We run inspection, mapping and light-delivery crews who drive to site and carry their aircraft the last stretch.
We need a folding six-rotor drone that one person can unpack, fly and pack away again.

1. It carries a 5 kg payload, 180 × 180 × 140 mm, bolted underneath to M3 holes on 60 mm and 100 mm squares. The payload plugs into a sealed three-pole M8 socket that gives it pack voltage at up to 3 A.
2. Ready to fly with the standard pack and no payload, it weighs 9.5 kg at most.
3. Full thrust is at least three times the heaviest take-off weight, for gusts.
4. It uses our 12-cell packs (44.4 V nominal, 50.4 V full) with QS10 sockets. The standard pack is 8 Ah, 74 × 194 × 58 mm and 2 kg. The large one is 16 Ah, 112 mm wide and about 4 kg. Packs change by hand and can't slide out in flight.
5. In flight it measures no more than 2.1 m over the rotor tips.
6. Packed, it stands on its own gear within 700 × 700 mm and 750 mm high. Folding and unfolding need no tools.
7. It stands without tipping on a 15° slope, facing any way.
8. It works in rain and dust, to IP65.
9. A damaged propeller blade can be changed on site with hand keys, without opening a sealed housing.
10. We expect to buy 500 a year. This is a middle-priced working tool: cost matters, but not before reliability.

The maker is a plastics moulder with a light metalwork shop. It can't lay up, mould or cut carbon fibre, so anything in that material must arrive ready cut.

**Design reasoning**

**What the rotors must lift**

I expect about 10.4 kg with the standard pack, already over the target. The large pack adds 2 kg and the payload 5 kg, so the heaviest take-off is 17.4 kg, or 171 N. The arms rise 8°, which tilts each rotor inward and costs 1 % of its lift. Hover therefore needs 171 / (6 × cos 8°) = 28.8 N a rotor.

I design each rotor for 118 N at 6,500 rpm, an estimate still to be tested. Six give 6 × 118 × cos 8° = 701 N, 4.1 times the heaviest weight. This peak also loads the structure: at the hub's wall, 524 mm from the rotor's axis, it makes 118 × 0.524 = 62 N m.

**Six long arms in a small footprint**

| Choice | Option | Result |
|---|---|---|
| Folding | Arms swing down (chosen) | About 592 × 540 mm packed |
| | Arms swing sideways | The rotor's axis is 512 mm from a hinge 145 mm out: √(145² + 512²) = 532 mm radius, over 1 m across |
| | Arms unplug | Packs small, but opens six power joints on every trip |
| Propeller | 610 mm (chosen) | Tips clear their neighbours by about 34 mm |
| | 660 mm | Arms grow about 50 mm; folded pods, now 33 mm off the floor, would hit it unless the legs grew too |
| | 560 mm | About 9 % more hover power for the same thrust |
| Legs | Splayed 20° (chosen) | Skids 552 mm apart |
| | Vertical from the same brackets | Skids 149 mm apart; tips at about 7° |

The struts of each leg are 115 mm apart. That leaves 99 mm between the tubes, and the 72 mm wide pod of a folded side arm hangs between them.

Folded arms would swing free while carried, so each is tied to a cross rail with a hook-and-loop strap. The furthest tubes hang 120 mm from their rail and take a loop of about 312 mm; the straps are 400 mm long. In flight they stay wound on the rails, too low for a loose end to reach a rotor.

**An arm joint that thrust closes**

Each arm is a bought 30 × 28 mm carbon tube. Where it leaves its root collar, peak bending is 118 N × 471 mm = 55.6 N m. Over a section modulus of 639 mm³ that is 87 MPa, without the pin slot inside the collar; the supplier must state what the tube bears there.

The hinge lies 17 mm below the tube's axis. Thrust therefore presses the collar against the end of the connector's stub instead of opening the joint. A hand-tightened M39 × 2 cap with a 20° cone centres the collar and takes out the shake. A side latch would be quicker, but would need adjusting to stay free of play.

The connector is a horseshoe, open below so that the tube can swing out. Its weakest section is the thread relief, so I make that half round, R1.5. I estimate 215 MPa there at full thrust in flight, and 270 MPa with the aircraft tied down, close to the yield of 6061-T6. Even in flight that alloy's margin would be thin, at 276 / 215 = 1.3, so the connectors are 7075-T6: about 480 / 270 = 1.8 tied down, for a dearer extrusion. Fatigue at the relief isn't in these margins and has to be worked out. Until the stress there has been measured, tests on a tether stop at 75 % of full thrust, or about 203 MPa.

Four M4 screws hold each connector. Pivoting on its top edge, each lower screw takes about 950 N. Brass limiters carry the preload through the hub's 3 mm nylon wall, and a 2.5 mm aluminium ring brace backs all 24 screws and closes the hub's open top.

**Motor, bearings and blades**

| Each rotor | Needs | Has |
|---|---|---|
| Hover torque, heaviest | 2.8 × 28.8 / 118 = 0.68 N m | 1.3 N m rated |
| Peak torque | 2.8 N m | 3 N m |
| Peak speed | 6,500 rpm | 180 rpm/V × 44.4 V = 7,990 rpm unloaded |

Direct drive needs no reducer. The peak torque's 7 % in hand rests on an estimate, and the speed under load on a sagging pack isn't shown: both must be measured. Two 698 bearings have their centres 15 mm apart. Thrust pulls the shaft upward, and a circlip passes it to the lower bearing, which bears on a shoulder in the motor base. A wave washer preloads the upper bearing.

Blades pivot on steel bushes between a milled hub and a top plate. Spring washers hold them at rest and centrifugal force lines them up. Two M5 screws release the plate and both blades. The moulded blades' strength at 6,500 rpm is still to be calculated and spin-tested.

**Heat and water at the arm's end**

The speed controller sits in a die-cast pod under the motor. Under its transistors, the board presses through a thermal pad on a plinth in the finned floor. The pod has its own wall beyond the tube's end, where a rubber gland seals the loom and takes its pull. The tube stays outside the sealed rooms and drains at both ends.

**Battery bay and payload**

The pack is strapped to a 2 mm board that slides into two grooved holders. Ears stop it going in, and a sprung 4 mm pin stops it coming out. There are strap slots for both pack widths.

The payload plate hangs below the holders. It has 160 mm of height above the cross rails and 217 mm between the struts at its own level.

**Materials and processes at 500 a year**

| Pieces | Material | Process, and what it asks |
|---|---|---|
| Hub, leg holders, tees, battery holders, root plugs, blades | PA6-GF30 | Injection moulded; draft, even walls, critical bores finished afterwards |
| Canopy | ASA | Moulded in a straight pull |
| Nose panel, tail lens, tip lenses | PC | Moulded; panel and tail lens share a tool |
| Pod halves | Aluminium A380 | Die cast, since 3,000 of each a year carry the dies; drilled in jigs |
| Connectors | Aluminium 7075-T6 | Extruded, sawn, turned, milled |
| Caps, collars, liners, motor bases, bells | Aluminium 6061-T6 | Turned, caps and bells also milled; fits that must run true share a chucking |
| Propeller hubs | Aluminium 6061-T6 | Milled |
| Brace | Aluminium 5052-H32 | Laser cut, six tabs bent |
| Equipment, carrier and propeller plates | Aluminium 6061-T6 | Laser cut, flat |
| Battery board, receiver plate | Phenolic laminate | Routed |
| Shafts | Stainless 303 | Turned, ground |
| Bushes, bearing spacers | Stainless 420 | Turned |
| Seals, grommets | EPDM | Moulded |
| Gaskets; skid sleeves | Foam | Die cut; moulded |
| Circuit boards | FR4 | Etched and populated |

Tubes, cut and slotted by their supplier, motor kits, bearings, avionics, packs, electrical connectors and fasteners are bought.

**Wires that fold with the arms**

One 8 mm loom runs inside each tube. It is gripped at hub and pod, so folding pulls on no solder joint. Its jacket is set to a spiral with about 70 mm in reserve, and folding takes about 40 mm.

At peak the motors draw 342 A, within the QS10's 400 A peak but over its 180 A rating: how long full thrust may last needs working out. Each arm has a 60 A fuse. There is no main fuse, because it could stop all six rotors at once. Pulling the plug isolates everything.

**Building and servicing**

1. Fit inserts, limiters and brace to the hub, then gear, battery holders and carrier plate. The arm straps, wound up, slide on the cross rails before the tees.
2. Bolt on the connectors. Bond and pin collar and root plug to each tube, slide on the cap, bond and pin the liner, and hinge the tube in place.
3. Build the motor and screw it to the pod top; fit the controller in the pod bottom. Feed the loom down the tube, plug in the phase leads and clamp the halves.
4. Fit boards and avionics, test, and close the canopy.
5. Fit propellers and pack last.

A motor change opens one pod; a blade change opens none.

**Check against the brief**

1. Payload: hole patterns met, and room too: 180 mm in 217, and 140 in 152 over the wound arm straps, less 2 mm for spacers that clear the plate's own screw heads and aren't in the model yet; the M8 socket is fitted behind a 3 A fuse. At full thrust the payload pulls with 5 × 701 / 15.4 = 228 N, for which plate and holders must be calculated. Flight with 5 kg to be tested.
2. Mass 9.5 kg: missed, at about 10.4 kg. Glass-filled nylon and aluminium cost weight; what carbon plates bought ready cut would save is to be worked out. Question to the buyer: may it weigh that, plus the pack's case in point 8 and the arms' catches?
3. Thrust: 4.1 times the weight by estimate; to be tested.
4. Packs: met for the standard one, 74 × 58 mm in a bay of 136 × 106; the large one fits by its width, and its height and its room in point 8's case are to be checked. It needs longer straps: even at 58 mm high its loop takes 2 × (112 + 60) = 344 mm of the present 350. Both change by hand and are locked by the pin. The two tail arms must be up to change one.
5. Span: met, 1.89 m of the 2.1 m allowed.
6. Packed size: met, about 592 × 540 × 681 mm within 700 × 700 × 750, without tools.
7. Slope: about 22° expected, with the centre of mass estimated 600 mm up and the feet reaching 249 mm fore and aft; to be tested.
8. IP65: missed as a whole. Hub and pods are sealed; to be tested. The motors are open for cooling, with coated magnets and thinly varnished windings against water, since potting would block their cooling air. That falls short of IP65: the buyer must say whether it will do, or the motors need sealed housings cooled from outside. The pack and its plug have no cover. They need a gasketed case that opens by hand and vents a failing pack's gas; its mass and heat have to be worked out.
9. Blade change: met, with a hex key on two M5 screws and no housing opened.
10. Volume: processes suit 500 a year. Price: not costed; parts and tooling must be before release.

One hazard must go before release. An arm drops once its cap is off, and hangs free until it is strapped, so it can strike someone or trap fingers against the struts: each needs a catch that stops its fall after a few degrees, so that a forgotten cap still shows, until it is lowered by hand. Its place has to be worked out, as the connector fills its socket, and so has its strength: pod and rotor, about 0.73 kg at 512 mm from the hinge, load it with 3.7 N m before any shock.

Trade-offs I accept:
- Endurance is short. At a cautious 48 A and 80 % of capacity, the standard pack gives 8 minutes fully loaded and the large one 16.
- The blades' trailing edges are 0.6 mm so that they fill in the mould, which costs some efficiency.

The model that follows has neither the pack's case nor the arms' catches. Its release waits for them, for the buyer's answers on mass and motors, for the sums still owed, for a connector loaded to full thrust, and for the tests still open in the check against the brief, with dust and water jets for point 8.

design.py (build123d, millimetres) builds the pieces and their assembly, and ends with product, the parts list, where each made piece names the folder of its shop programs. Its other words: bodies: what moves as one, the first standing still; joins: how the copies of a body hold; joints: a tree, each at 0 in the pose drawn; stops: copies that meet at the end of a range; cables: drawn only; order: each copy with the way it comes from, and how far; show: about six seconds of the product at work; carries: the load of its use; yearly: how many are made in a year; spec: the ratings, loads, sizes and flows of such a product; drives: what moves each axis; tools: tool points with their payload; balances: it walks, flies, swims or balances. Part 1 of 3:

FILE: design.py
"""Folding industrial hexacopter: moulded hub, six carbon arms that fold down, 24 inch rotors, fixed skid gear."""
from functools import cache
from math import atan2, copysign, cos, degrees, hypot, pi, radians, sin, sqrt, tan

from build123d import *


# ---------------------------------------------------------------- layout
ARMS = (0, 60, 120, 180, 240, 300)  # the nose lies between the last two
DIHEDRAL = 8
ROOT_R, ROOT_Z = 152, 603.5  # where an arm's axis leaves its connector
MOTOR_AT = 503  # along the arm
RIM_Z = 624  # seam of hub and canopy
DRAFT, FINE_DRAFT = 1, 0.6
GASKET, GASKET_GAP, GASKET_W = 2, 1.35, 3  # closed-cell foam, squeezed by a third
GROMMET_SQUEEZE, LEAD_GRIP = 0.4, 0.88  # rubber is drawn free: this much over its hole, and this share of its lead
GROMMET_SLIT = 1  # lets a grommet go on a finished lead, and is squeezed shut in its hole
GLUE_LINE = 0.1
COVE, RIB_COVE, CORNER = 0.5, 0.25, 40  # inside radii of mouldings as shares of the wall, between walls and at ribs' roots
M3_CLEAR, M4_CLEAR, M5_CLEAR = 3.4, 4.5, 5.2
DRAIN_D = 2  # each arm drains at both ends, outside the seals of hub and pod

# ---------------------------------------------------------------- hub, from its rim; the tail mirrors the nose
HUB_DEPTH, HUB_KNUCKLE, HUB_WALL = 50, 24, 3
BELLY_Z = RIM_Z - HUB_DEPTH
FLOOR = HUB_WALL - HUB_DEPTH
NOSE_Y, NOSE_FLAT, NOSE_CORNER, CHIN = 145, 16, (36, 142), 12
BULKHEAD_R, SOCKET_R, SOCKET_HALF, SOCKET_ROOM, SHOULDER = 132, 153, 28, 24.2, 37
WAIST, CHEEK_RISE, MOUTH_BEVEL = (100, 33), 10, (3, 1.3)  # a bevel frames each socket's mouth: along the arm, and across it
SOCKET_ROOT = 24.6  # the cheeks stand wider at the bulkhead, so that the radius at their roots clears the connector
CHIN_RIBS, CHIN_RIB_PITCH = 9, 6.5
WINDOW_Z, WINDOW = -14, (22, 18, 11)  # top width, bottom width, height
PANEL, PANEL_T, PANEL_SPIGOT = (28, 22, 17), 1.5, 3
HINGE_HEAD_HOLE = 8.5
LIMITER = (6, 4.2, HUB_WALL)  # takes a connector screw's preload through the nylon
CABLE_HOLE, LOOM_D = 20, 8  # the hole passes an XT60 plug
RIB_T, RIB_H, RIB_AT, GUSSET_FROM, GUSSET_TO, GUSSET_H = 3, 6, 13, 76, 124, 26
BRACE_T, BRACE_R, BRACE_TOP, TAB_HALF, TAB_L = 2.5, 2.5, 0.5, 24.5, 33
TAB_NOTCH = (30, 12.2, 10)  # width, top over the arm's axis and corner radius
BRACE_WAIST, BRACE_ROOT, BRACE_OPENING = [(93.5, -70), (94, -31), (104, -TAB_HALF)], 118, (64, 89, 27)
INSERT_D, INSERT_L, INSERT_HOLE, BOSS_D = 4, 6, 7, 8.4
SEAL_Y, SEAL, SEAL_LIP, SEAL_T, LEAD_D, LEAD_X = 110, (27.3, 18.3), 1.5, 2, 8.5, 5.5
SEAL_SQUEEZE, SEAL_BORE, SEAL_BARB, SEAL_RELIEF = 0.45, 8.4, 0.7, 9.6  # 17% squeeze beside each lead; the barb folds into the bores' wide mouths
BREATHER_Y, BREATHER_HOLE, BREATHER_PCD, MEMBRANE = 78, 6, 16, (30, 0.3)  # the barometer's way to the outside air
OUTLET_Y, OUTLET_THREAD, OUTLET_TAIL = -70.5, 10, 15  # M8 socket for the payload

# ---------------------------------------------------------------- canopy, from its rim
CANOPY_WALL, CANOPY_LEAN = 2.3, 12
# y, crown, edge of the spine, foot of the spine, outer edge of the roof
ROOF = [(0, 56, (44, 53), (51, 45), (108, 17)), (76, 47.5, (42, 45), (49, 37), (108, 13)), (152, 20, (36, 18), (42, 11), (108, 0))]
CREASE_X, CREASE_W, CREASE_H = 88, 2.5, 3.5  # the step along each edge of the roof
SIDE_WING = [(84, 34.5, 21, 24), (SOCKET_R, SOCKET_HALF, 18, 13)]  # radius, half width at the rim, at the top, height
SIDE_WING_ROOT = 3.5  # the side covers bend with the arms, so their flanks blend into the wall
CORNER_WING = [(118, SOCKET_HALF, 21, 16), (SOCKET_R, SOCKET_HALF, 18, 13)]
CANOPY_SCREW_R, CANOPY_SEAT, CANOPY_BORE = 142, 1.7, 6

# ---------------------------------------------------------------- arm, along its axis from the connector's face
TUBE_D, TUBE_BORE, TUBE_L, TUBE_FROM = 30, 28, 450, 3
SEAT_AT = -20.6  # the bulkhead
MITRE = DIHEDRAL + DRAFT
CONNECTOR_HALF, CONNECTOR_TOP, CONNECTOR_LOW, CONNECTOR_CORNER = 24, 21, -24, 7
SADDLE, FORK, FORK_LEAD = 31, 30.3, 0.8  # the saddle clears the tube as extruded; the fork is milled for the hinge
THREAD_D, THREAD_PITCH, STUB_L, RELIEF_D, RELIEF_L = 39, 2, 16, 36.2, 3
RELIEF_R = RELIEF_L / 2  # the relief carries the arm's bending, so it is half round
COLLAR_D, COLLAR_BORE, COLLAR_L, COLLAR_TIP_D, CONE = 36.4, 30.2, 16, 32, 20
PIN_D, PIN_L, PIN_FROM, PIN_SEAT, PIN_SLIP, ROOT_PIN_AT = 3, 6, 11.4, 2.98, 3.1, 21  # a pin at each end of the tube sets the rotor's axis
PIN_SLOT = 3.8  # each pin is tight in one ring only, and passes the tube in a slot, which takes up the scatter along it
CONNECTOR_SCREWS, CONNECTOR_TAP = [(y * s, z) for y, z in ((19, 11), (19.5, -8)) for s in (1, -1)], 10.5
HINGE_X, HINGE_Z, HINGE_D, HINGE_BORE, EYE_BORE, EYE_R, EAR_T, EAR_FRONT = -9, -17, 4, 4.1, 6, 6.5, 5, -0.5
HINGE_BUSH = (EYE_BORE - 0.1, HINGE_BORE, FORK - 0.04)  # the hinge screw clamps it, and the arm swings on it
PLUG_BORE, PLUG_TAPER, PLUG_THROAT, PLUG_LIP, SPIGOT_D, SPIGOT_L, PLUG_DRAIN_AT = 23, 3.5, -15, 1, 27.75, 30, -17.5
ROOT_RING, ROOT_RING_GAP = (27, 23, 1.5), 1.15
CAP_D, CAP_L, CAP_NOSE_D, CAP_NOSE_L, CAP_BORE = 45, 48, 38, 10, 30.4
CAP_BEAD_D, CAP_BEAD_L, CAP_BEAD_RAMP, CAP_EDGE = 40.4, 2.6, 2.6, 0.6
CAP_FROM, CAP_THREAD_END, CAP_MINOR = 1, 18, 36.9
CAP_GROOVE_D, CAP_GROOVE = 33.3, (42.8, 45.5)  # its O-ring brakes the cap on the tube
CAP_NECK_D, CAP_NECK_L, FLUTES, FLUTE_D, FLUTE_DEPTH, FLUTE_FROM, FLUTE_ARC = 42, 4, 6, 14, 1, 10, 20
CAP_TURNS, FOLD, FOLD_RANGE = 10, 90, (113, 100, 100)  # stowed; on to the battery bay, for a side arm and the two after it

# ---------------------------------------------------------------- pod, from where the rotor's axis meets the arm's
POD_R, POD_NOSE, POD_NOSE_HALF, POD_TAIL, POD_TAPER = 36, 37, 21, -52, 22
POD_TOP, POD_BOTTOM, POD_WALL, POD_DRAFT, POD_CORE_DRAFT = 9, -13, 2.5, 2, 3.5
POD_SPLIT = GASKET_GAP / 2
TUBE_END = TUBE_FROM + TUBE_L - MOTOR_AT
CLAMP_R, CLAMP_FROM = 17.5, -92
POD_WALL_FROM, POD_DRAIN_AT = TUBE_END + 2, TUBE_END + 0.6  # the pod's own wall shuts it off from the tube, which drains through the gap
POD_ROOM_FROM = POD_WALL_FROM + POD_WALL
GLAND_SEAT, GLAND_WAIST, GLAND_BORE, GLAND_FLANGE, GLAND_LIP, GLAND_SLEEVE = 14, 14.5, 7.3, 16.4, 1.3, (10, 10)
GLAND_END = POD_ROOM_FROM + 0.5 + GLAND_LIP
CLAMP_LEAD, CLAMP_RIM_R, CLAMP_RIM_L, DOME_END = 0.5, 18.7, 3, (-36, -42)
CLAMP_BAND_AT = -47  # a second rim, where the clamp meets the pod
CLAMP_X, CLAMP_EAR, CLAMP_RIBS, CLAMP_RIB_PITCH = (-84, -59), 6.5, 8, 4
CLAMP_SCREWS = [(x, 19.6 * s) for x in CLAMP_X for s in (1, -1)]
LINER, LINER_HEAD, POD_PIN_AT = (27.8, 25, 45), (29.6, 1), sum(CLAMP_X) / 2  # backs the carbon under the clamp, and stops on the tube's end
SEAT_PAD_D, SEAT_UNDER, POCKET_D, POCKET_FLOOR = 37, 5.5, 23.3, 7.3  # the deck is thicker under the motor, and takes its pilot in a blind pocket
CUP_D, CUP_FLOOR, CUP_WALL = 11, 6.2, 1.7  # closes the deck under the shaft's end, so that nothing turns in the room of the leads
NOSE_SCREWS, NOSE_BOSS, NOSE_TAP, SEAL_WASHER = [(18, 24), (18, -24)], 1, 6.3, (7, 3.2, 0.5)
FINS, FIN_FROM, FIN_PITCH, FIN_T, FIN_H, FIN_INSET = 15, -38, 4.6, 2, 2.5, 0.8
PIP_D, PIP_H, PIPS = 5, 4.5, [(FIN_FROM + 7.5 * FIN_PITCH, y) for y in (31, -31)]  # keep the fins off the bench
LIGHT_D, LIGHT_X, LIGHTS = 3, 29.8, [(3, -3.7), (-3, -3.7)]  # y and z of the light pipes
LENS_L, LENS_WALL, LENS_TIP = 10, 2, (15, -11.5, 1)  # half width, bottom and top at its tip
ESC_Z, ESC_TAP = -8, 5.2
ESC_EDGE = [(32, 15), (30, 17), (23, 17), (21, 19), (14, 19), (13, 21), (13, 29), (6, 31.5), (-3, 32), (-12, 30), (-42.5, 17.5)]  # half of its outline
ESC_SCREWS, ESC_BOSS_D = [(x, y) for x in (-37.5, 27.5) for y in (12.5, -12.5)], 6.6
ESC_POWER, ESC_THROTTLE, BRIDGE_X, BRIDGE_PITCH = (-35.5, 5), (-35.5, 0), -6, 12
HEAT_PAD, HEAT_GAP, SOLDER_ROOM = (26, 38, 1.2), 1, 7.4  # on a plinth under the bridges, which is sunk under the sockets' solder
PHASE_X, PHASE_HOLE, PHASE_D, PHASE_PCD = 26, 10, 2.8, 4.2
BULLET_D, BULLET_SHELL, BULLET_H, BULLET_HEAD, BULLET_STEM = 3.5, 4.4, 6.5, 3.4, 3

# ---------------------------------------------------------------- motor and propeller, heights over the arm's axis
BEARING_BORE, BEARING_D, BEARING_W = 8, 19, 6  # 698-2RS
PILOT_D, PILOT_LOW, BASE_D, TOWER_D, TOWER_TOP, BASE_PCD, BASE_TAP = 23, 7.7, 39, 35, 30, 29, 7.5
BASE_RING, REBATE_D, REBATE_H = (34, 1.5), 34.4, 1.15  # O-ring in the rim of the base's seat
PRELOAD, PRELOAD_T, PRELOAD_H = (18.6, 15.3), 0.25, 1  # a wave washer lifts the upper outer ring with 25 N
STATOR_D, STATOR_LOW, STATOR_H, SLOTS, POLES, COIL_END, AIR_GAP = 62, 14, 15, 24, 28, 3, 0.4
BELL_D, RING_BORE, RING_LOW, RING_TOP, BELL_TOP = 70, 67, 10, 33.5, 39
BELL_HUB_D, BELL_LOW, BELL_UNDER, BELL_LIP_R = 28, 30.5, 33, 31
VENTS, VENT_W, VENT_FROM, VENT_TOP, VENT_GROOVE_D = 8, 14, 22, 36, 68  # the channels end in a groove under the bell's rim
SHAFT_HEAD_D, SHAFT_HEAD_H, SHAFT_LOW, CIRCLIP_T, CIRCLIP_D, CIRCLIP_SLOT = 12, 2, 7, 0.8, 7.6, 0.9
PROP_R, PIVOT_R, PROP_PCD = 305, 22.5, 20
YOKE_HALF, YOKE_END_R, YOKE_T, YOKE_FLAT, PLATE_T = 11, 8, 7.5, 12, 3
BLADE_T, BLADE_EYE_R, BLADE_HEEL = 8, 11.5, 11.2
BLADE_BOSS_R, BLADE_WEB = 7.5, 6  # the eye has its full thickness only round the bore, or it would freeze with voids
BLADE_BORE, WASHER, WASHER_T = 8, (16, 8.4), 0.5
WAVE, WAVE_T, WAVE_H = (14, 8.2), 0.15, 0.6  # two nested wave washers press with 50 N, and set the blade's friction
BLADE_BUSH = (BLADE_BORE - 0.2, 5.1, BLADE_T + 2 * WASHER_T + WAVE_H + WAVE_T)  # the pivot screw clamps it
BLADE_Z = BELL_TOP + YOKE_T + WASHER_T + BLADE_T / 2
PLATE_Z = BELL_TOP + YOKE_T + BLADE_BUSH[2]
BLADE_EDGE = 0.6  # a thinner trailing edge doesn't fill in glass-filled nylon
# from the pivot: leading edge, trailing edge, pitch, thickness, thickness of the trailing edge, camber in per cent; 118 N and 2.8 N m at 6500 rpm
BLADE_ROOT = [(3, 9.5, -9.5, 0, 5.6, 4.2, 0), (14, 9.5, -10, 2, 5.6, 3.4, 0), (29, 9.5, -17, 13, 5.2, 1.2, 3), (47, 10, -29, 18, 4.4, BLADE_EDGE, 5.5)]
BLADE_SPAN = [BLADE_ROOT[-1], (105, 10, -23, 15, 3.8, BLADE_EDGE, 5.5), (165, 9, -17, 12, 3.1, BLADE_EDGE, 5.5), (225, 7.5, -10.5, 10, 2.3, BLADE_EDGE, 5.5), (PROP_R - PIVOT_R, 6, -4, 8, 1.4, BLADE_EDGE, 4.5)]
CAMBER_AT, THICKEST_AT, SECTION_STEPS = 0.4, 0.3, 10  # a NACA four-digit section

# ---------------------------------------------------------------- landing gear
SKID_X, SKID_Z, SKID_D, SKID_L, LEAN, STRUT_Y = 276, 20, 20, 500, 20, 57.5
STRUT_D, STRUT_L, STRUT_FROM, RAIL_L, RAIL_Z, GEAR_WALL = 16, 550, 18, 320, 288, 1
FOAM_D, FOAM_BORE, FOAM_L, FOAM_EDGE, END_PLUG_HEAD = 40, 19, 100, 4, 3
TEE_WALL, TEE_RUN, TEE_SLIT, TEE_EAR_AT, TEE_EAR_R, TEE_EAR_HALF = 2.5, 38, 1.2, 13, 4.5, 6
ANGLED_BRANCH, SQUARE_BRANCH, TEE_SCREW_BACK, NECK_AT, NECK_HALF = 39, 42, 7, 14, 10.6
RUN_GRIP, BRANCH_PLAY = 0.03, 0.2  # the run is under its tube and the branch over, so that the run grips first
NUT_AF, NUT_H, LOCK_NUT_H = 5.5, 2.4, 4
LEG_PLATE_T, LEG_SOCKET_FROM, LEG_SOCKET_D, LEG_EAR, LEG_SCREW_UP = 4, 537, 22, 19, 8
LEG_TOP = (BELLY_Z - SKID_Z) / cos(radians(LEAN))  # along the strut, to the belly
LEG_X = SKID_X - LEG_TOP * sin(radians(LEAN))
LEG_PLATE = [(96, 69.5), (60, 69.5), (60, 24), (80, 24)]  # half of its outline
LEG_SCREWS = [(x, y) for x in (66, 90) for y in (32, -32)]
ARM_STRAP, ARM_STRAPS = (32, STRUT_D, 20), (-112, 92, 115)  # wound on the cross rails, clear of the payload; each ties a folded arm

# ---------------------------------------------------------------- battery bay
HOLDER_X, HOLDER_T, HOLDER_WALL, TRACK_HALF, TRACK_LOW, TRACK_H, TRACK_FLANGE = 68, 10, 3, 108, -111, 8.4, 19
POST = ((71, 90), (64, 94))  # from and to along y, at the hub and at the track
WEB = (19, 12)  # half width of the middle post, at the hub and at the track
TRACK_LEAD = (2, 0.5)  # length and flare of the groove's mouths, which lead the board in
SHUT_OFF = 3.5  # the lips of the groove lean at the track's ends, where the mould's halves shut on each other
FOOT_L, FOOT_T, FOOT_SCREW, FEET = 14, 4, -8, (-80.5, 0, 80.5)
KNOB_BOSS_D, KNOB_SEAT, KNOB_THREAD, KNOB_PIN, KNOB_TRAVEL = 14, 22.5, 15, 4, 4
TRAY_T, TRAY_HALF, TRAY_FRONT, TRAY_EAR = 2, HOLDER_X + 6.6, -98, (HOLDER_X + 12, 8)
TRAY_Z = BELLY_Z + TRACK_LOW + HOLDER_WALL
CARRIER_T, CARRIER_HALF, CARRIER_SCREWS = 1.5, (HOLDER_X + TRACK_FLANGE, 96), [(s * (HOLDER_X + 15), y) for s in (1, -1) for y in (45, -45)]
PAYLOAD_SQUARES, CARRIER_SPACER = (60, 100), (6, 3.2, 5)  # the spacers leave 6.5 under the straps for the payload's nuts
PACK, STRAP_Y, STRAP_W, STRAP_T, PLUG_Z = (74, 194, 58), 50, 20, 1.5, 30
WIDE_PACK, KNOB_NOTCH = 112, 5.4  # the board takes a 16 Ah pack too
MAIN_PLUG, MAIN_PLUG_L, MAIN_PLUG_PITCH = (38, 18), 28, 19  # QS10

# ---------------------------------------------------------------- avionics, heights from the rim
PCB_T, POWER_Z, POWER_R, STANDOFFS = 1.6, -38, 62, [(x, y) for x in (42, -42) for y in (24, -24)]
XT60_R, XT60_PITCH, AUX_AT, SENSE_AT, PAYLOAD_AT = 47, 7.2, (12, 17), (12, 8), (0, -52)
TERMINAL_AT, TERMINAL_H, TERMINAL_PINS, TERMINAL_PITCH, TERMINAL_HOLE = (8.5, 52), 7.5, 5, 2.54, 1.5  # at the rear edge, far from the compass
SIGNAL_Y, SIGNAL_Z, SIGNAL_HALF, SIGNAL_SCREWS = -104.5, -37, (25, 24), [(x, y) for x in (20.5, -20.5) for y in (19.5, -19.5)]
THROTTLE_AT = [(16.5, 0), (16.5, 9), (-16.5, 9), (-16.5, 0), (-16.5, -9), (16.5, -9)]
RIBBON_AT, FEED_AT, LAMP_AT = (0, 18.5), (0, -8), (0, -18.5)
LOW_POST, HIGH_POST, DECK_T, DECK_HALF = 30, 25, 1.5, (48, 82)
MAST_T, MAST_EDGE, RECEIVER_Y = 3, [(14, -92), (27, -79), (27, -50), (48, -30), (48, 30)], -65
DECK_Z = POWER_Z + PCB_T + LOW_POST
MAST_Z = DECK_Z + DECK_T + HIGH_POST
CONTROLLER, PAD_T, RADIO, CONVERTER, UNIT_Y, RECEIVER = (44, 82, 16), 3, (50, 26, 12), (44, 26, 14), 68, (50, 16)

UP, DOWN = (Align.CENTER, Align.CENTER, Align.MIN), (Align.CENTER, Align.CENTER, Align.MAX)


# ================================================================ sketches and places
def slope(angle):
    return tan(radians(angle))


def polar(r, angle, across=0):
    a = radians(angle)
    return r * cos(a) - across * sin(a), r * sin(a) + across * cos(a)


def bolt_circle(d, count=4, start=45):
    return [polar(d / 2, start + 360 * k / count) for k in range(count)]


def facet(points, plane=Plane.XY):
    return plane * Face(Wire.make_polygon([Vector(*p) for p in points]))


def shrunk(points, by):
    """An anticlockwise polygon with its sides moved inward, all by one size or each by its own."""
    lines = []
    for k, (a, b) in enumerate(zip(points, points[1:] + points[:1])):
        length = hypot(b[0] - a[0], b[1] - a[1])
        nx, ny = (b[1] - a[1]) / length, (a[0] - b[0]) / length
        lines.append((nx, ny, nx * a[0] + ny * a[1] - (by[k] if isinstance(by, list) else by)))
    return [((c * e - f * b) / (a * e - b * d), (a * f - d * c) / (a * e - b * d)) for (a, b, c), (d, e, f) in zip(lines[-1:] + lines, lines)]


def tapered(points, wide, narrow, draft=DRAFT, plane=Plane.XY):
    """Two sections of a drafted prism: the polygon at height wide, and what is left of it at height narrow."""
    return [facet(points, plane.offset(wide)), facet(shrunk(points, abs(narrow - wide) * slope(draft)), plane.offset(narrow))]


def oblong(x0, x1, y0, y1):
    return [(x0, y0), (x1, y0), (x1, y1), (x0, y1)]


def trapezoid(top, bottom, height):
    return [(-bottom / 2, -height / 2), (bottom / 2, -height / 2), (top / 2, height / 2), (-top / 2, height / 2)]


def peg(d, wide, narrow, at=(0, 0), draft=DRAFT, plane=Plane.XY):
    """A drafted round boss or core pin, d across at height wide."""
    h = abs(narrow - wide)
    base = Plane(origin=(*at, wide), z_dir=(0, 0, narrow - wide))
    return plane * Solid.make_cone(d / 2, d / 2 - h * slope(draft), h, base)


def rod(d, start, end, at=(0, 0), plane=Plane.XY):
    return plane * Solid.make_cylinder(d / 2, abs(end - start), Plane(origin=(*at, min(start, end))))


def corners_of(part, open_side=Plane.XY):
    """The edges where a part's faces meet in a corner, but for those that lie in the plane of its open side."""
    normals = {}
    for face in part.faces():
        for edge in face.edges():
            normals.setdefault(edge, []).append(face.normal_at(edge @ 0.5))
    return [edge for edge, sides in normals.items() if sides[0].get_angle(sides[-1]) > CORNER and abs(open_side.to_local_coords(edge @ 0.5).Z) > 0.01]


def inside_corners(part):
    """Those corners of a moulding that are hollow; it stands on its parting."""
    return [edge for edge in corners_of(part) if edge.is_interior]


def coved(sections, radius, open_side=Plane.XY):
    """A room in a moulding, lofted through its sections, with its corners rounded."""
    with BuildPart(mode=Mode.PRIVATE) as room:
        loft(sections, ruled=True)
        fillet(corners_of(room.part, open_side), radius)
    return room.part


def turned(profile):
    """A half section (radius, height), to revolve about Z."""
    return facet(profile, Plane.XZ)


def spun(z):
    return Plane(Rot(0, 0, z))


ARM = Pos(ROOT_R, 0, ROOT_Z) * Rot(0, -DIHEDRAL, 0)
SEAT = Pos(SEAT_AT, 0, 0) * Rot(0, MITRE, 0)  # on the arm: the bulkhead's face, x outward
POD = Pos(MOTOR_AT, 0, 0)
RIM = Pos(0, 0, RIM_Z)
CANOPY = Pos(0, 0, RIM_Z + GASKET_GAP)
ALONG_X = Rot(0, 90, 0)
HINGE = Plane(origin=(HINGE_X, 0, HINGE_Z), x_dir=(1, 0, 0), z_dir=(0, 1, 0))


def on_seat(y, z, x=0):
    """On the arm: the place on the bulkhead behind (y, z) of the connector's section, z pointing into the hub."""
    return SEAT * Pos(x, y, z / cos(radians(MITRE))) * Rot(0, -90, 0)


# ================================================================ hub and canopy
def whole(quarter):
    """Outline and side values of the front right quarter, mirrored to all four."""
    points, values = [q[0] for q in quarter], [q[1] for q in quarter]
    half = points + [(x, -y) for x, y in points[::-1]]
    sides = values[1:] + [0] + values[:0:-1] + values[:1]
    return half + [(-x, -y) for x, y in half], sides * 2


def hub_outline(sockets):
    """The rim, with or without its sockets, and how far the side that leads to each corner tucks in under the knuckle."""
    quarter = [((NOSE_FLAT, -NOSE_Y), CHIN), ((NOSE_CORNER[0], -NOSE_CORNER[1]), CHIN), (polar(BULKHEAD_R, -60, -SOCKET_HALF), 0)]
    cheek = [(SOCKET_R - MOUTH_BEVEL[0], -SOCKET_HALF), (SOCKET_R, MOUTH_BEVEL[1] - SOCKET_HALF)]
    if sockets:
        quarter += [(polar(r, -60, y), 0) for r, y in cheek + [(r, -y) for r, y in cheek[::-1]] + [(BULKHEAD_R, SOCKET_HALF)]]
    quarter += [(polar(BULKHEAD_R, -60, SHOULDER), 0), ((WAIST[0], -WAIST[1]), 3)]
    quarter += [(point, 0) for point in (cheek if sockets else [(BULKHEAD_R, -SOCKET_HALF - 2)])]
    return whole(quarter)


def hub_sections(wall):
    """Rim, knuckle and belly of the hub's outside, or of its room."""
    points, tucks = hub_outline(sockets=not wall)
    chin = HUB_DEPTH - HUB_KNUCKLE
    levels = [(0, 0), (HUB_KNUCKLE, 0), (HUB_DEPTH - wall, 1 - wall / chin)]
    return [facet(shrunk(points, [wall + depth * slope(DRAFT) + tuck * share for tuck in tucks]), Plane.XY.offset(-depth)) for depth, share in levels]


def window_plane(turn):
    """The flat of the nose (0) or tail (180), z outward."""
    return Plane(Rot(0, 0, turn) * Pos(0, -NOSE_Y - WINDOW_Z * slope(DRAFT), WINDOW_Z) * Rot(90 + DRAFT, 0, 0))


def window_core(turn, out=2):
    return tapered(shrunk(trapezoid(*WINDOW), -out * slope(3)), out, -HUB_WALL - 0.01, 3, window_plane(turn))


def seal_section(grow, z):
    return Plane.XY.offset(z) * Face(Wire.make_ellipse(SEAL[0] / 2 + grow, SEAL[1] / 2 + grow))


def rib_pair():
    """A V of two floor ribs, from one bulkhead to the next; each ends in a gusset that carries its bulkhead"""
    end, near, far = BULKHEAD_R - 2.5, RIB_AT - RIB_T / 2, RIB_AT + RIB_T / 2
    plan = [(near / slope(30), near), (end, near), (end, far), (far / slope(30), far), polar(end, 60, -far), polar(end, 60, -near)]
    over = [(GUSSET_FROM, RIB_H), (GUSSET_TO, GUSSET_H)]
    with BuildPart(mode=Mode.PRIVATE) as ribs:
        loft(tapered(plan, FLOOR - 0.5, FLOOR + GUSSET_H, FINE_DRAFT), ruled=True)
        loft([facet([polar(r, a, r * slope(30)) for a in ARMS], Plane.XY.offset(FLOOR + h)) for r, h in over], ruled=True, mode=Mode.SUBTRACT)
        fillet([edge for edge in ribs.edges() if edge.bounding_box().size.Z > RIB_H and edge.center().X < GUSSET_FROM / 2 > edge.center().Y], COVE * RIB_T)
    return ribs.part


BELLY_INSERTS = [(s * x, y) for s in (1, -1) for x, y in LEG_SCREWS + [(HOLDER_X + FOOT_SCREW, y) for y in FEET]]
IN_HUB = [RIM.inverse() * Rot(0, 0, a) * ARM for a in ARMS]


@cache
def make_hub(drilled=True):
    with BuildPart() as hub:
        loft(hub_sections(0), ruled=True)
        fillet([edge for edge in inside_corners(hub.part) if abs(edge.center().Y) < BULKHEAD_R - CHIN], COVE * HUB_WALL)
        fillet(inside_corners(hub.part), RIB_COVE * HUB_WALL)  # the narrow notches beside nose and tail
        add(coved(hub_sections(HUB_WALL), COVE * HUB_WALL), mode=Mode.SUBTRACT)
        add([Rot(0, 0, a) * rib_pair() for a in ARMS])
        fillet(hub.edges(Select.NEW), RIB_COVE * HUB_WALL)
        # each socket: two cheeks beyond the bulkhead, open below for the arm to swing through
        mouth = [(BULKHEAD_R, -SOCKET_ROOT), (SOCKET_R + 1, -SOCKET_ROOM), (SOCKET_R + 1, SOCKET_ROOM), (BULKHEAD_R, SOCKET_ROOT)]
        grow = [-(HUB_DEPTH + 1) * slope(d) for d in (FINE_DRAFT, 0, FINE_DRAFT, DRAFT)]
        add([coved([facet(mouth, spun(a)), facet(shrunk(mouth, grow), spun(a).offset(-HUB_DEPTH - 1))], RIB_COVE * HUB_WALL) for a in ARMS], mode=Mode.SUBTRACT)
        ramp = [(BULKHEAD_R + 7, -HUB_DEPTH - 1), (SOCKET_R + 2, -HUB_DEPTH - 1), (SOCKET_R + 2, CHEEK_RISE - HUB_DEPTH)]
        extrude([facet(ramp, Plane(Rot(0, 0, a) * Plane.XZ.location)) for a in ARMS], SOCKET_HALF + 4, both=True, mode=Mode.SUBTRACT)
        for turn in (0, 180):
            loft(window_core(turn), ruled=True, mode=Mode.SUBTRACT)
        chin = degrees(atan2(CHIN, HUB_DEPTH - HUB_KNUCKLE)) + DRAFT
        under = Plane(Pos(0, -NOSE_Y + HUB_KNUCKLE * slope(DRAFT), -HUB_KNUCKLE) * Rot(90 + chin, 0, 0))
        for k in range(CHIN_RIBS):
            x = (k - CHIN_RIBS // 2) * CHIN_RIB_PITCH
            back = max(abs(x) - NOSE_FLAT, 0) * 0.135
            loft([facet(oblong(x - 1.6, x + 1.6, -26, -1), under.offset(-back - 0.6)), facet(oblong(x - 0.9, x + 0.9, -24, -6), under.offset(1.2 - back))], ruled=True)
        add([peg(BOSS_D, FLOOR - 0.5, INSERT_HOLE + 2 - HUB_DEPTH, at) for at in BELLY_INSERTS])
        add([peg(BOSS_D, FLOOR - 0.5, POWER_Z, at) for at in STANDOFFS])
        add([peg(7, FLOOR - 0.5, SIGNAL_Z, (x, y + SIGNAL_Y)) for x, y in SIGNAL_SCREWS])
        add([rod(INSERT_D, -HUB_DEPTH, INSERT_HOLE - HUB_DEPTH, at) for at in BELLY_INSERTS], mode=Mode.SUBTRACT)
        add([rod(INSERT_D, POWER_Z - INSERT_HOLE, POWER_Z, at) for at in STANDOFFS], mode=Mode.SUBTRACT)
        add([rod(2.4, SIGNAL_Z - 9, SIGNAL_Z, (x, y + SIGNAL_Y)) for x, y in SIGNAL_SCREWS], mode=Mode.SUBTRACT)
        extrude(Pos(0, SEAL_Y) * seal_section(-SEAL_LIP, -HUB_DEPTH), HUB_WALL, mode=Mode.SUBTRACT)
        add([rod(BREATHER_HOLE, -HUB_DEPTH, FLOOR, (x, y + BREATHER_Y)) for x, y in [(0, 0)] + bolt_circle(BREATHER_PCD, 6, 0)], mode=Mode.SUBTRACT)
        add(rod(OUTLET_THREAD + 0.2, -HUB_DEPTH, FLOOR, (0, OUTLET_Y)), mode=Mode.SUBTRACT)
        if drilled:
            add([rod(CABLE_HOLE, -1, HUB_WALL + 1, plane=Plane(arm * on_seat(0, 0))) for arm in IN_HUB], mode=Mode.SUBTRACT)
            add([rod(LIMITER[0], -1, HUB_WALL + 0.1, plane=Plane(arm * on_seat(*at))) for arm in IN_HUB for at in CONNECTOR_SCREWS], mode=Mode.SUBTRACT)
            add([rod(HINGE_HEAD_HOLE, -SOCKET_HALF - 2, -SOCKET_ROOM + 1, plane=Plane(arm * HINGE.location)) for arm in IN_HUB], mode=Mode.SUBTRACT)
    return hub.part


BRACE_BEND = BULKHEAD_R - HUB_WALL + (BRACE_TOP - BRACE_R - BRACE_T) * slope(DRAFT) - (BRACE_R + BRACE_T) / cos(radians(DRAFT))
BEND_AXIS = Axis((BRACE_BEND, 0, BRACE_TOP - BRACE_T - BRACE_R), (0, 1, 0))


def brace_outline():
    """The flat of the ring, out to where its tabs' bends start."""
    corner = [polar(r, -60, s * TAB_HALF) for r, s in ((BRACE_ROOT, -1), (BRACE_BEND, -1), (BRACE_BEND, 1), (BRACE_ROOT, 1))]
    return whole([(point, 0) for point in corner + BRACE_WAIST + [(BRACE_BEND, -TAB_HALF)]])[0]


def tab_notch():
    """The gap between a tab's two legs, for the grommet and the gussets; x points up from the arm's axis."""
    width, top, corner = TAB_NOTCH
    with BuildSketch(mode=Mode.PRIVATE) as notch:
        with Locations((top, 0)):
            RectangleRounded(2 * TAB_L, width, corner, align=(Align.MAX, Align.CENTER))
    return notch.sketch


def make_brace():
    """A ring that closes the hub's open top, with a forked tab behind all four screws of each connector"""
    root = facet(oblong(-TAB_HALF, TAB_HALF, BRACE_TOP - BRACE_T, BRACE_TOP), Plane.YZ.offset(BRACE_BEND))
    with BuildPart() as tab:
        revolve(root, BEND_AXIS, 90 + DRAFT)
        extrude(root.rotate(BEND_AXIS, 90 + DRAFT), TAB_L)
        extrude(IN_HUB[0] * on_seat(0, 0) * tab_notch(), 8, mode=Mode.SUBTRACT)
        add([rod(M4_CLEAR, 0, 8, plane=Plane(IN_HUB[0] * on_seat(*at))) for at in CONNECTOR_SCREWS], mode=Mode.SUBTRACT)
    with BuildPart() as brace:
        with BuildSketch(Plane.XY.offset(BRACE_TOP)):
            add(facet(brace_outline()))
            with BuildSketch(mode=Mode.PRIVATE) as opening:
                add(facet(cornered(*BRACE_OPENING)))
                fillet(opening.vertices(), 12)
            add(opening.sketch, mode=Mode.SUBTRACT)
        extrude(amount=-BRACE_T)
        add([Rot(0, 0, a) * tab.part for a in ARMS])
    return brace.part


def roof_sections(drop):
    """Sections of the canopy's roof: an arched spine, its two flanks, and two curved side panels that step down to a ledge."""
    faces = []
    for y, crown, edge, foot, eave in [(-r[0], *r[1:]) for r in ROOF[:0:-1]] + ROOF:
        def p(x, z):
            return Vector(x, y, z - drop)
        edge, foot = ((x - 0.3 * drop, z) for x, z in (edge, foot))
        shares = [(CREASE_X - 0.3 * drop - foot[0]) / (eave[0] - foot[0]) * f for f in (0.5, 1)]
        bulge, crease = ((foot[0] + (eave[0] - foot[0]) * f, foot[1] - (foot[1] - eave[1]) * f * (5 + 4 * f) / 9) for f in shares)
        edges = [Edge.make_three_point_arc(p(-edge[0], edge[1]), p(0, crown), p(*edge))]
        for s in (1, -1):
            a, b, c, *ledge = (p(s * x, z) for x, z in (edge, foot, bulge, crease, (crease[0] + CREASE_W, crease[1] - CREASE_H), eave, (eave[0], -20)))
            edges += [Edge.make_line(a, b), Edge.make_three_point_arc(b, c, ledge[0]), *map(Edge.make_line, ledge, ledge[1:])]
        faces.append(Face(Wire(edges + [Edge.make_line(p(-eave[0], -20), p(eave[0], -20))])))
    return faces


def wing_sections(angle, wall=0, span=None):
    """Rim and top of the cover over one socket, or of the room in it between two radii."""
    (r0, rim0, top0, h0), (r1, rim1, top1, h1) = SIDE_WING if angle % 180 == 0 else CORNER_WING
    start, end = span or (r0, r1)

    def corners(r, lean):
        f = (r - r0) / (r1 - r0)
        rim, top, h = rim0 + (rim1 - rim0) * f, top0 + (top1 - top0) * f, h0 + (h1 - h0) * f - wall
        top = rim + (top - rim) * h / (h + wall)
        return (r, rim - 1.25 * wall, 0), (r + lean * h, top - 1.25 * wall, h)

    near, far = corners(start, slope(3)), corners(end, -slope(CANOPY_LEAN if end > BULKHEAD_R else 3))
    return [facet([(a[0], -a[1], a[2]), (b[0], -b[1], b[2]), b, a], spun(angle)) for a, b in zip(near, far)]


def canopy_body(wall):
    points = hub_outline(sockets=False)[0]
    flat = WAIST[1] + SIDE_WING_ROOT + 0.5  # the waist's flat runs on past the radius at the side cover's root
    points = [(x, copysign(max(abs(y), flat), y)) for x, y in points if abs(x) < BULKHEAD_R - 1]
    with BuildPart() as body:
        loft(roof_sections(wall))
        sides = [facet(shrunk(points, wall)), facet(shrunk(points, wall + 34 * slope(CANOPY_LEAN)), Plane.XY.offset(34))]
        loft(sides + [facet(shrunk(points, wall + 36 * slope(CANOPY_LEAN)), Plane.XY.offset(60))], ruled=True, mode=Mode.INTERSECT)
    return body.part


CANOPY_SCREW = Pos(CANOPY_SCREW_R, 0, RIM_Z + GASKET_GAP + CANOPY_SEAT)


@cache
def make_canopy():
    with BuildPart() as canopy:
        add(canopy_body(0))
        foot, height = ROOF[0][3]
        fillet([canopy.edges().sort_by_distance((x, 0, height))[0] for x in (foot, -foot)], (1 + COVE) * CANOPY_WALL)  # the spine's foot
        for a in ARMS:
            with BuildPart(mode=Mode.PRIVATE) as wing:
                loft(wing_sections(a), ruled=True)
                mouth = wing.faces().sort_by(Axis((0, 0, 0), (*polar(1, a), 0)))[-1]
                chamfer(mouth.edges().sort_by(Axis.Z)[1:], *MOUTH_BEVEL[::-1], reference=mouth)
            add(wing.part)
            roots = canopy.edges(Select.NEW).filter_by_position(Axis.Z, 1, ROOF[0][1])
            if a % 180:
                fillet(roots, RIB_COVE * CANOPY_WALL)
            else:
                fillet(roots.sort_by(Axis.Z)[:-1], SIDE_WING_ROOT)
        with BuildPart(mode=Mode.SUBTRACT) as room:
            add(canopy_body(CANOPY_WALL))
            fillet(corners_of(room.part), COVE * CANOPY_WALL)
        for a in ARMS:
            if a % 180 == 0:
                add(coved(wing_sections(a, CANOPY_WALL, (SIDE_WING[0][0] + 4, BULKHEAD_R - CANOPY_WALL)), COVE * CANOPY_WALL), mode=Mode.SUBTRACT)
            add(coved(wing_sections(a, CANOPY_WALL, (BULKHEAD_R + 0.2, SOCKET_R - CANOPY_WALL)), COVE * CANOPY_WALL), mode=Mode.SUBTRACT)
            # the screw boss stands on the connector, and so sets the gasket's squeeze
            add(peg(10, 12.4 if a % 180 else 13.4, -3, (CANOPY_SCREW_R, 0), plane=spun(a)))
            connector = Plane(CANOPY.inverse() * Rot(0, 0, a) * ARM * Pos(-7, 0, CONNECTOR_TOP))
            add(rod(14, -4, 0, plane=connector), mode=Mode.SUBTRACT)
            add([peg(CANOPY_BORE + 0.4, 18, CANOPY_SEAT, (CANOPY_SCREW_R, 0), FINE_DRAFT, spun(a)), rod(M3_CLEAR, -4, 3, (CANOPY_SCREW_R, 0), spun(a))], mode=Mode.SUBTRACT)
    return canopy.part


def make_canopy_gasket():
    points = hub_outline(sockets=False)[0]
    with BuildPart() as gasket:
        extrude(facet(shrunk(points, 0.1)), GASKET)
        extrude(facet(shrunk(points, 0.2 + GASKET_W)), GASKET, mode=Mode.SUBTRACT)
    return gasket.part


def make_window_panel():
    """Nose panel and tail lens: a bevelled plate with a hollow spigot, bonded into the hub's window."""
    spigot = shrunk(trapezoid(*WINDOW), 0.1)
    with BuildPart() as panel:
        loft(tapered(trapezoid(*PANEL), 0, PANEL_T, 20), ruled=True)
        loft(tapered(spigot, 0, -PANEL_SPIGOT, 3), ruled=True)
        loft(tapered(shrunk(spigot, 1.3), -PANEL_SPIGOT, 0, 2), ruled=True, mode=Mode.SUBTRACT)
    return panel.part


ARM_BORES = [(LEAD_GRIP * LOOM_D, (0, 0))]
PHASE_BORES = [(LEAD_GRIP * PHASE_D, at) for at in bolt_circle(PHASE_PCD, 3, 60)]


def slit(at):
    """From a bore out to the edge of its seal."""
    return Solid.make_box(GROMMET_SLIT, 15, 20, Plane((at[0] - GROMMET_SLIT / 2, at[1], -10)))


def lead_bores(past=1):
    """Each grips its lead in flange and waist, and stands clear of it in the barb."""
    grip, relief, low, high = SEAL_BORE / 2, SEAL_RELIEF / 2, -SEAL_T - 1, HUB_WALL + SEAL_T + past
    half = turned([(0, low), (grip, low), (grip, HUB_WALL - 0.8), (relief, HUB_WALL - 0.1), (relief, high), (0, high)])
    return [Pos(x, 0) * Solid.revolve(half, 360, Axis.Z) for x in (LEAD_X, -LEAD_X)]


def make_lead_seal():
    """Goes on the main leads before their lugs are crimped"""
    with BuildPart() as seal:
        extrude(seal_section(SEAL_SQUEEZE - SEAL_LIP, 0), HUB_WALL)
        extrude(seal_section(0, -SEAL_T), SEAL_T)
        loft([seal_section(barb - SEAL_LIP, HUB_WALL + z) for barb, z in ((SEAL_BARB, 0), (SEAL_BARB, 0.4), (-0.2, SEAL_T))], ruled=True)
        add(lead_bores(), mode=Mode.SUBTRACT)
    return seal.part


def make_grommet(hole, wall, bores, slits=()):
    """Seals a hole and grips the leads in it, so that nothing pulls on their ends; z = 0 is the wall's outer face"""
    r = hole / 2 + GROMMET_SQUEEZE
    with BuildPart() as grommet:
        revolve(turned([(0, -wall - 1.5), (r + 0.9, -wall - 1.5), (r + 0.9, -wall), (r, -wall), (r, 0), (r + 0.4, 0), (r - 0.7, 1), (0, 1)]), Axis.Z)
        add([rod(d, -wall - 2, 2, at) for d, at in bores] + [slit(at) for at in slits], mode=Mode.SUBTRACT)
    return grommet.part


def make_arm_grommet():
    return make_grommet(CABLE_HOLE, HUB_WALL, ARM_BORES, [at for _, at in ARM_BORES])


def make_phase_grommet():
    return make_grommet(PHASE_HOLE, POD_WALL, PHASE_BORES)


def make_loom_gland():
    """The pod's halves squeeze its waist on the loom's jacket: it seals the pod and takes the loom's pull. z = 0 is the wall's outer face"""
    bore, waist, flange, tip = (d / 2 for d in (GLAND_BORE, GLAND_WAIST, GLAND_FLANGE, GLAND_SLEEVE[0]))
    end, start = GLAND_END - POD_WALL_FROM, -GLAND_LIP - GLAND_SLEEVE[1]
    inner = [(waist, end - GLAND_LIP), (flange, end - GLAND_LIP + 0.3), (flange, end), (bore, end)]
    with BuildPart() as gland:
        revolve(turned([(bore, start), (tip, start), (waist - 1, -GLAND_LIP), (flange, -GLAND_LIP), (flange, -0.3), (waist, 0), *inner]), Axis.Z)
    return gland.part


# ================================================================ arm root
def connector_section(stock=0):
    """The outside of the extruded horseshoe, in (y, z), from the lead-in of one leg round to the other's."""
    w, c, leg, low = CONNECTOR_HALF, CONNECTOR_CORNER, FORK / 2, CONNECTOR_LOW
    right = [(leg - stock, low + FORK_LEAD + stock), (leg + FORK_LEAD, low), (w - 2, low), (w, low + 2), (w, CONNECTOR_TOP - c), (w - c, CONNECTOR_TOP)]
    return right + [(-y, z) for y, z in right[::-1]]


CANOPY_TAP = Plane(ARM.inverse() * CANOPY_SCREW)


def stub_profile():
    """The M39 x 2 stub that the cap screws on, before its relief is cut, (radius, length)"""
    r = THREAD_D / 2
    return [(RELIEF_D / 2 + RELIEF_R, 0), (r, RELIEF_R), (r, STUB_L - 1.3), (r - 1.3, STUB_L)]


def make_connector():
    with BuildPart() as connector:
        extrude(facet(connector_section(), Plane.YZ), -30, dir=(1, 0, 0))
        split(bisect_by=Plane(SEAT * ALONG_X), keep=Keep.TOP)
        with BuildSketch():
            Polygon((0, 0), (STUB_L, 0), *((x, r) for r, x in stub_profile()[::-1]), align=None)
            with Locations((RELIEF_R, RELIEF_D / 2 + RELIEF_R)):
                Circle(RELIEF_R, mode=Mode.SUBTRACT)
        revolve(axis=Axis.X)
        with BuildSketch(Plane.YZ):
            Circle(SADDLE / 2)
            Rectangle(FORK, 30, align=(Align.CENTER, Align.MAX))
        extrude(amount=40, both=True, mode=Mode.SUBTRACT)
        add([rod(4, -CONNECTOR_TAP, 1, plane=Plane(on_seat(*at))) for at in CONNECTOR_SCREWS], mode=Mode.SUBTRACT)
        add([peg(3.3, -CONNECTOR_TAP, -CONNECTOR_TAP - 2.4, draft=0.01, plane=Plane(on_seat(*at))) for at in CONNECTOR_SCREWS], mode=Mode.SUBTRACT)
        add([rod(HINGE_BORE, -CONNECTOR_HALF, 0, plane=HINGE), rod(HINGE_D, 0, CONNECTOR_HALF, plane=HINGE), rod(3, -12, 0, plane=CANOPY_TAP)], mode=Mode.SUBTRACT)
    return connector.part


def make_bush(d, bore, length):
    with BuildPart() as bush:
        Cylinder(d / 2, length, align=UP)
        chamfer(bush.edges().group_by(Axis.Z)[-1], 0.2)
        Hole(bore / 2)
    return bush.part


def make_hinge_bush():
    return make_bush(*HINGE_BUSH)


def make_blade_bush():
    return make_bush(*BLADE_BUSH)


PLUG_FACE = Plane(SEAT * Pos(ROOT_RING_GAP, 0, 0) * ALONG_X)


def pin_hole(d, along):
    """In a ring that is built about the arm's axis as its z: the hole for a pin, toward the arm's top."""
    return rod(d, -COLLAR_D, 0, (0, along), Plane.YZ)

def make_root_plug(drilled=True):
    low, back = HINGE_Z - EYE_R, HINGE_X - EYE_R
    ear = [(EAR_FRONT, -3), (EAR_FRONT, low - 0.2), (back + 3, low), (back, low + 3), (back - 1, -3.3)]
    with BuildPart() as plug:
        add(peg(TUBE_D, EAR_FRONT, SEAT_AT - 4, draft=PLUG_TAPER, plane=Plane.YZ))  # the taper swings clear of the saddle
        split(bisect_by=PLUG_FACE, keep=Keep.TOP)
        add([peg(TUBE_D, EAR_FRONT, TUBE_FROM, plane=Plane.YZ), peg(SPIGOT_D, TUBE_FROM, TUBE_FROM + SPIGOT_L, draft=0.5, plane=Plane.YZ)])
        for s in (1, -1):
            with BuildPart(mode=Mode.PRIVATE) as lug:
                extrude(facet(ear, Plane.XZ), 20, both=True)
                y0, y1 = sorted((s * (TUBE_D / 2 - 0.1), s * (TUBE_D / 2 - 0.1 - EAR_T)))
                loft(tapered(oblong(y0, y1, -30, 0), EAR_FRONT, SEAT_AT, FINE_DRAFT, Plane.YZ), ruled=True, mode=Mode.INTERSECT)
            add(lug.part)
        throat = PLUG_BORE - 2 * (TUBE_FROM + SPIGOT_L - PLUG_THROAT) * slope(0.5)
        add([plug_core(), peg(throat, PLUG_THROAT, SEAT_AT - 4, draft=-DRAFT, plane=Plane.YZ)], mode=Mode.SUBTRACT)
        fillet(plug.faces().filter_by(PLUG_FACE).sort_by(Axis.X)[0].inner_wires()[0].edges(), PLUG_LIP)  # the loom slides over this lip
        if drilled:
            add([rod(EYE_BORE, -20, 20, plane=HINGE), rod(PIN_SLIP, 0, TUBE_D, (ROOT_PIN_AT, 0)), rod(DRAIN_D, -TUBE_D, 0, (PLUG_DRAIN_AT, 0))], mode=Mode.SUBTRACT)
    return plug.part


def plug_core():
    return peg(PLUG_BORE, TUBE_FROM + SPIGOT_L, PLUG_THROAT, draft=0.5, plane=Plane.YZ)


def on_cone(d):
    """How far from its face the collar's cone has this diameter."""
    return COLLAR_L - (d - COLLAR_TIP_D) / 2 / slope(CONE)


def collar_profile():
    return [(COLLAR_D / 2, 0), (COLLAR_D / 2, on_cone(COLLAR_D)), (COLLAR_TIP_D / 2, COLLAR_L)]


def make_arm_collar():
    """Bonded and pinned on the tube. The cap's cone centres it and draws its face tight on the connector's stub"""
    with BuildPart() as collar:
        revolve(turned([(COLLAR_BORE / 2, 0), *collar_profile(), (COLLAR_BORE / 2, COLLAR_L)]), Axis.Z)
        add(pin_hole(PIN_SEAT, ROOT_PIN_AT - STUB_L), mode=Mode.SUBTRACT)
    return collar.part


LINER_FROM = TUBE_END - LINER[2]


def make_tube_liner():
    d, bore, length = LINER
    with BuildPart() as liner:
        Cylinder(d / 2, length, align=UP)
        chamfer(liner.edges().group_by(Axis.Z)[0], 0.5)
        with Locations((0, 0, length)):
            Cylinder(LINER_HEAD[0] / 2, LINER_HEAD[1], align=UP)
        Hole(bore / 2)
        add(pin_hole(PIN_SEAT, POD_PIN_AT - LINER_FROM), mode=Mode.SUBTRACT)
    return liner.part


def cap_profiles():
    """Outside and inside of the lock cap, (radius, height) from the connector's face: the thread, a cone for the collar, a beaded nose that rides on the tube."""
    body_end, major, minor = CAP_L - CAP_NOSE_L - 2, THREAD_D / 2, CAP_MINOR / 2
    nose, bead = CAP_NOSE_D / 2, CAP_BEAD_D / 2
    outside = [(CAP_NECK_D / 2, CAP_FROM), (CAP_NECK_D / 2, CAP_NECK_L), (CAP_D / 2, CAP_NECK_L + 2), (CAP_D / 2, body_end), (nose, body_end + 4)]
    outside += [(nose, CAP_L - CAP_BEAD_L - CAP_BEAD_RAMP), (bead, CAP_L - CAP_BEAD_L), (bead, CAP_L - CAP_EDGE), (bead - CAP_EDGE, CAP_L)]
    cone = [(d / 2, STUB_L + on_cone(d)) for d in (CAP_MINOR, CAP_BORE)]
    return outside, [(major, CAP_FROM), (major, CAP_THREAD_END), (minor, CAP_THREAD_END), *cone, (CAP_BORE / 2, CAP_L)]


FLUTE_R = CAP_D / 2 - FLUTE_DEPTH + FLUTE_D / 2
FLUTE_ANGLES = [360 * (k + 0.5) / FLUTES for k in range(FLUTES)]


def make_lock_cap():
    outside, inside = cap_profiles()
    with BuildPart() as cap:
        revolve(turned(outside + inside[::-1]), Axis.Z)
        add(rod(CAP_GROOVE_D, *CAP_GROOVE), mode=Mode.SUBTRACT)
        with BuildSketch(Plane.XY.offset(FLUTE_FROM)):
            for a in FLUTE_ANGLES:
                SlotArc(Edge.make_circle(FLUTE_R, start_angle=a - FLUTE_ARC / 2, end_angle=a + FLUTE_ARC / 2), FLUTE_D)
        extrude(amount=CAP_L, mode=Mode.SUBTRACT)
    return cap.part


# ================================================================ motor pod
def pod_section(inset, z, tail=POD_TAIL):
    """The pod's plan: round under the motor, with a square nose and a tail that narrows to the clamp."""
    r, half, nose = POD_R - inset, POD_NOSE_HALF - inset, POD_NOSE - inset
    shoulder, back = (sqrt(r * r - half * half), half), polar(r, 90 + POD_TAPER)
    end = (tail + inset, back[1] - (back[0] - tail - inset) * slope(POD_TAPER))
    edges = [Edge.make_line((nose, -half, z), (nose, half, z)), Edge.make_line((end[0], end[1], z), (end[0], -end[1], z))]
    for s in (1, -1):
        a, b, c, d, e = (Vector(x, s * y, z) for x, y in ((nose, half), shoulder, polar(r, 75), back, end))
        edges += [Edge.make_line(a, b), Edge.make_three_point_arc(b, c, d), Edge.make_line(d, e)]
    return Face(Wire(edges))


def clamp_webs(up):
    """A ribbed web up each flank of the clamp, with room for the screws' heads on the lower half."""
    middle = sum(CLAMP_X) / 2
    ribs = [(middle + CLAMP_RIB_PITCH * (k - (CLAMP_RIBS - 1) / 2), 1.2, 18.3, 13.6) for k in range(CLAMP_RIBS)]
    with BuildPart(mode=Mode.PRIVATE) as web:
        for x, half, foot, crest in [(middle, 16.5, 17.8, 11.8)] + ribs:
            rows = ((half, 15.4, foot, POD_SPLIT), (half - 0.2, 14.8, foot - 0.3, CLAMP_EAR), (half - 0.45, 9, crest, 14))
            loft([facet(oblong(x - w, x + w, near, far), Plane.XY.offset(up * z)) for w, near, far, z in rows], ruled=True)
        if up < 0:
            add([peg(6.4, -CLAMP_R, -CLAMP_EAR, at) for at in CLAMP_SCREWS], mode=Mode.SUBTRACT)
    return [web.part, web.part.mirror(Plane.XZ)]


def pod_half(height, dome_end):
    """What both halves share, for one that rises from the split to height: box, half of the gland's seat, half of the tube clamp and its ears.

    The ears stay the gasket's gap apart, so all the pull of their screws (0.5 N m) goes into the grip on the tube.
    """
    up = 1 if height > 0 else -1
    split_z, roof = up * POD_SPLIT, height - up * POD_WALL
    wall, stop, mouth, seat = POD_WALL_FROM, POD_ROOM_FROM, TUBE_D / 2 + CLAMP_LEAD, GLAND_SEAT / 2
    bore = [(CLAMP_FROM - 2, 0), (CLAMP_FROM - 2, mouth), (CLAMP_FROM, mouth), (CLAMP_FROM + 1.5, TUBE_D / 2), (wall - 0.3, TUBE_D / 2), (wall, seat), (stop + 1, seat), (stop + 1, 0)]
    with BuildPart() as half:
        rim = [(CLAMP_FROM + CLAMP_RIM_L + 0.4, CLAMP_R), (CLAMP_FROM + CLAMP_RIM_L, CLAMP_RIM_R), (CLAMP_FROM + 0.6, CLAMP_RIM_R)]
        band = [(CLAMP_BAND_AT + x, r) for x, r in ((CLAMP_RIM_L, CLAMP_R), (CLAMP_RIM_L - 0.4, CLAMP_RIM_R), (0.4, CLAMP_RIM_R), (0, CLAMP_R))]
        revolve(facet([(CLAMP_FROM, 0), (dome_end, 0), (dome_end - 1.5, CLAMP_R), *band, *rim, (CLAMP_FROM, mouth)]), Axis.X)
        split(bisect_by=Plane.XY.offset(split_z), keep=Keep.TOP if up > 0 else Keep.BOTTOM)
        loft([pod_section(0, split_z), pod_section(abs(height - split_z) * slope(POD_DRAFT), height)], ruled=True)
        add(clamp_webs(up))
        for x, y in CLAMP_SCREWS:
            add(peg(8.4, split_z, up * CLAMP_EAR, (x, y), POD_DRAFT))
            loft(tapered(oblong(x - 3.6, x + 3.6, *sorted((y, y * 0.75))), split_z, up * CLAMP_EAR, POD_DRAFT), ruled=True)
        revolve(facet(bore), Axis.X, mode=Mode.SUBTRACT)
        inset = POD_WALL + abs(roof - split_z) * slope(POD_CORE_DRAFT)
        loft([pod_section(POD_WALL, split_z, stop - POD_WALL), pod_section(inset, roof, stop - POD_WALL)], ruled=True, mode=Mode.SUBTRACT)
        for x, y in NOSE_SCREWS:
            add(peg(7.4, height - up, split_z, (x, y), POD_CORE_DRAFT))
            loft(tapered(oblong(hypot(x, y), POD_R - 1.2, -2.6, 2.6), height - up, split_z + up, POD_CORE_DRAFT, spun(degrees(atan2(y, x)))), ruled=True)
            add(peg(5.4, split_z, 0, (x, y), 10))  # a hard stop for the gasket
    return half.part


BRIDGES = [(BRIDGE_X, k * BRIDGE_PITCH) for k in (1, 0, -1)]  # the socket of each phase stands between its transistors


def motor_pocket():
    """Takes the motor's pilot"""
    return [peg(POCKET_D, POCKET_FLOOR, POD_TOP + 1, draft=-5), peg(CUP_D, CUP_FLOOR, POCKET_FLOOR, draft=-20)]


@cache
def make_pod_top(drilled=True):
    deck = POD_TOP - POD_WALL
    with BuildPart() as top:
        add(pod_half(POD_TOP, DOME_END[0]))
        revolve(facet([(POD_ROOM_FROM, 0), (DOME_END[0] - POD_WALL, 0), (DOME_END[0] - POD_WALL - 1.5, TUBE_D / 2), (POD_ROOM_FROM + 1, TUBE_D / 2)]), Axis.X, mode=Mode.SUBTRACT)
        add([peg(SEAT_PAD_D, SEAT_UNDER, deck, draft=-20), peg(CUP_D + 2 * CUP_WALL, CUP_FLOOR - CUP_WALL, SEAT_UNDER, draft=-45)])
        add(motor_pocket(), mode=Mode.SUBTRACT)
        if drilled:
            add([rod(M3_CLEAR, SEAT_UNDER, POD_TOP, at) for at in bolt_circle(BASE_PCD)], mode=Mode.SUBTRACT)
            add([rod(PHASE_HOLE, deck, POD_TOP, (PHASE_X, 0))] + [rod(3, 0, POD_TOP, at) for at in CLAMP_SCREWS], mode=Mode.SUBTRACT)
            add([rod(d, 0, depth, at) for at in NOSE_SCREWS for d, depth in ((3, NOSE_TAP), (2.5, NOSE_TAP + 0.8))], mode=Mode.SUBTRACT)
            add(rod(PIN_SLIP, 0, CLAMP_R, (POD_PIN_AT, 0)), mode=Mode.SUBTRACT)
    return top.part
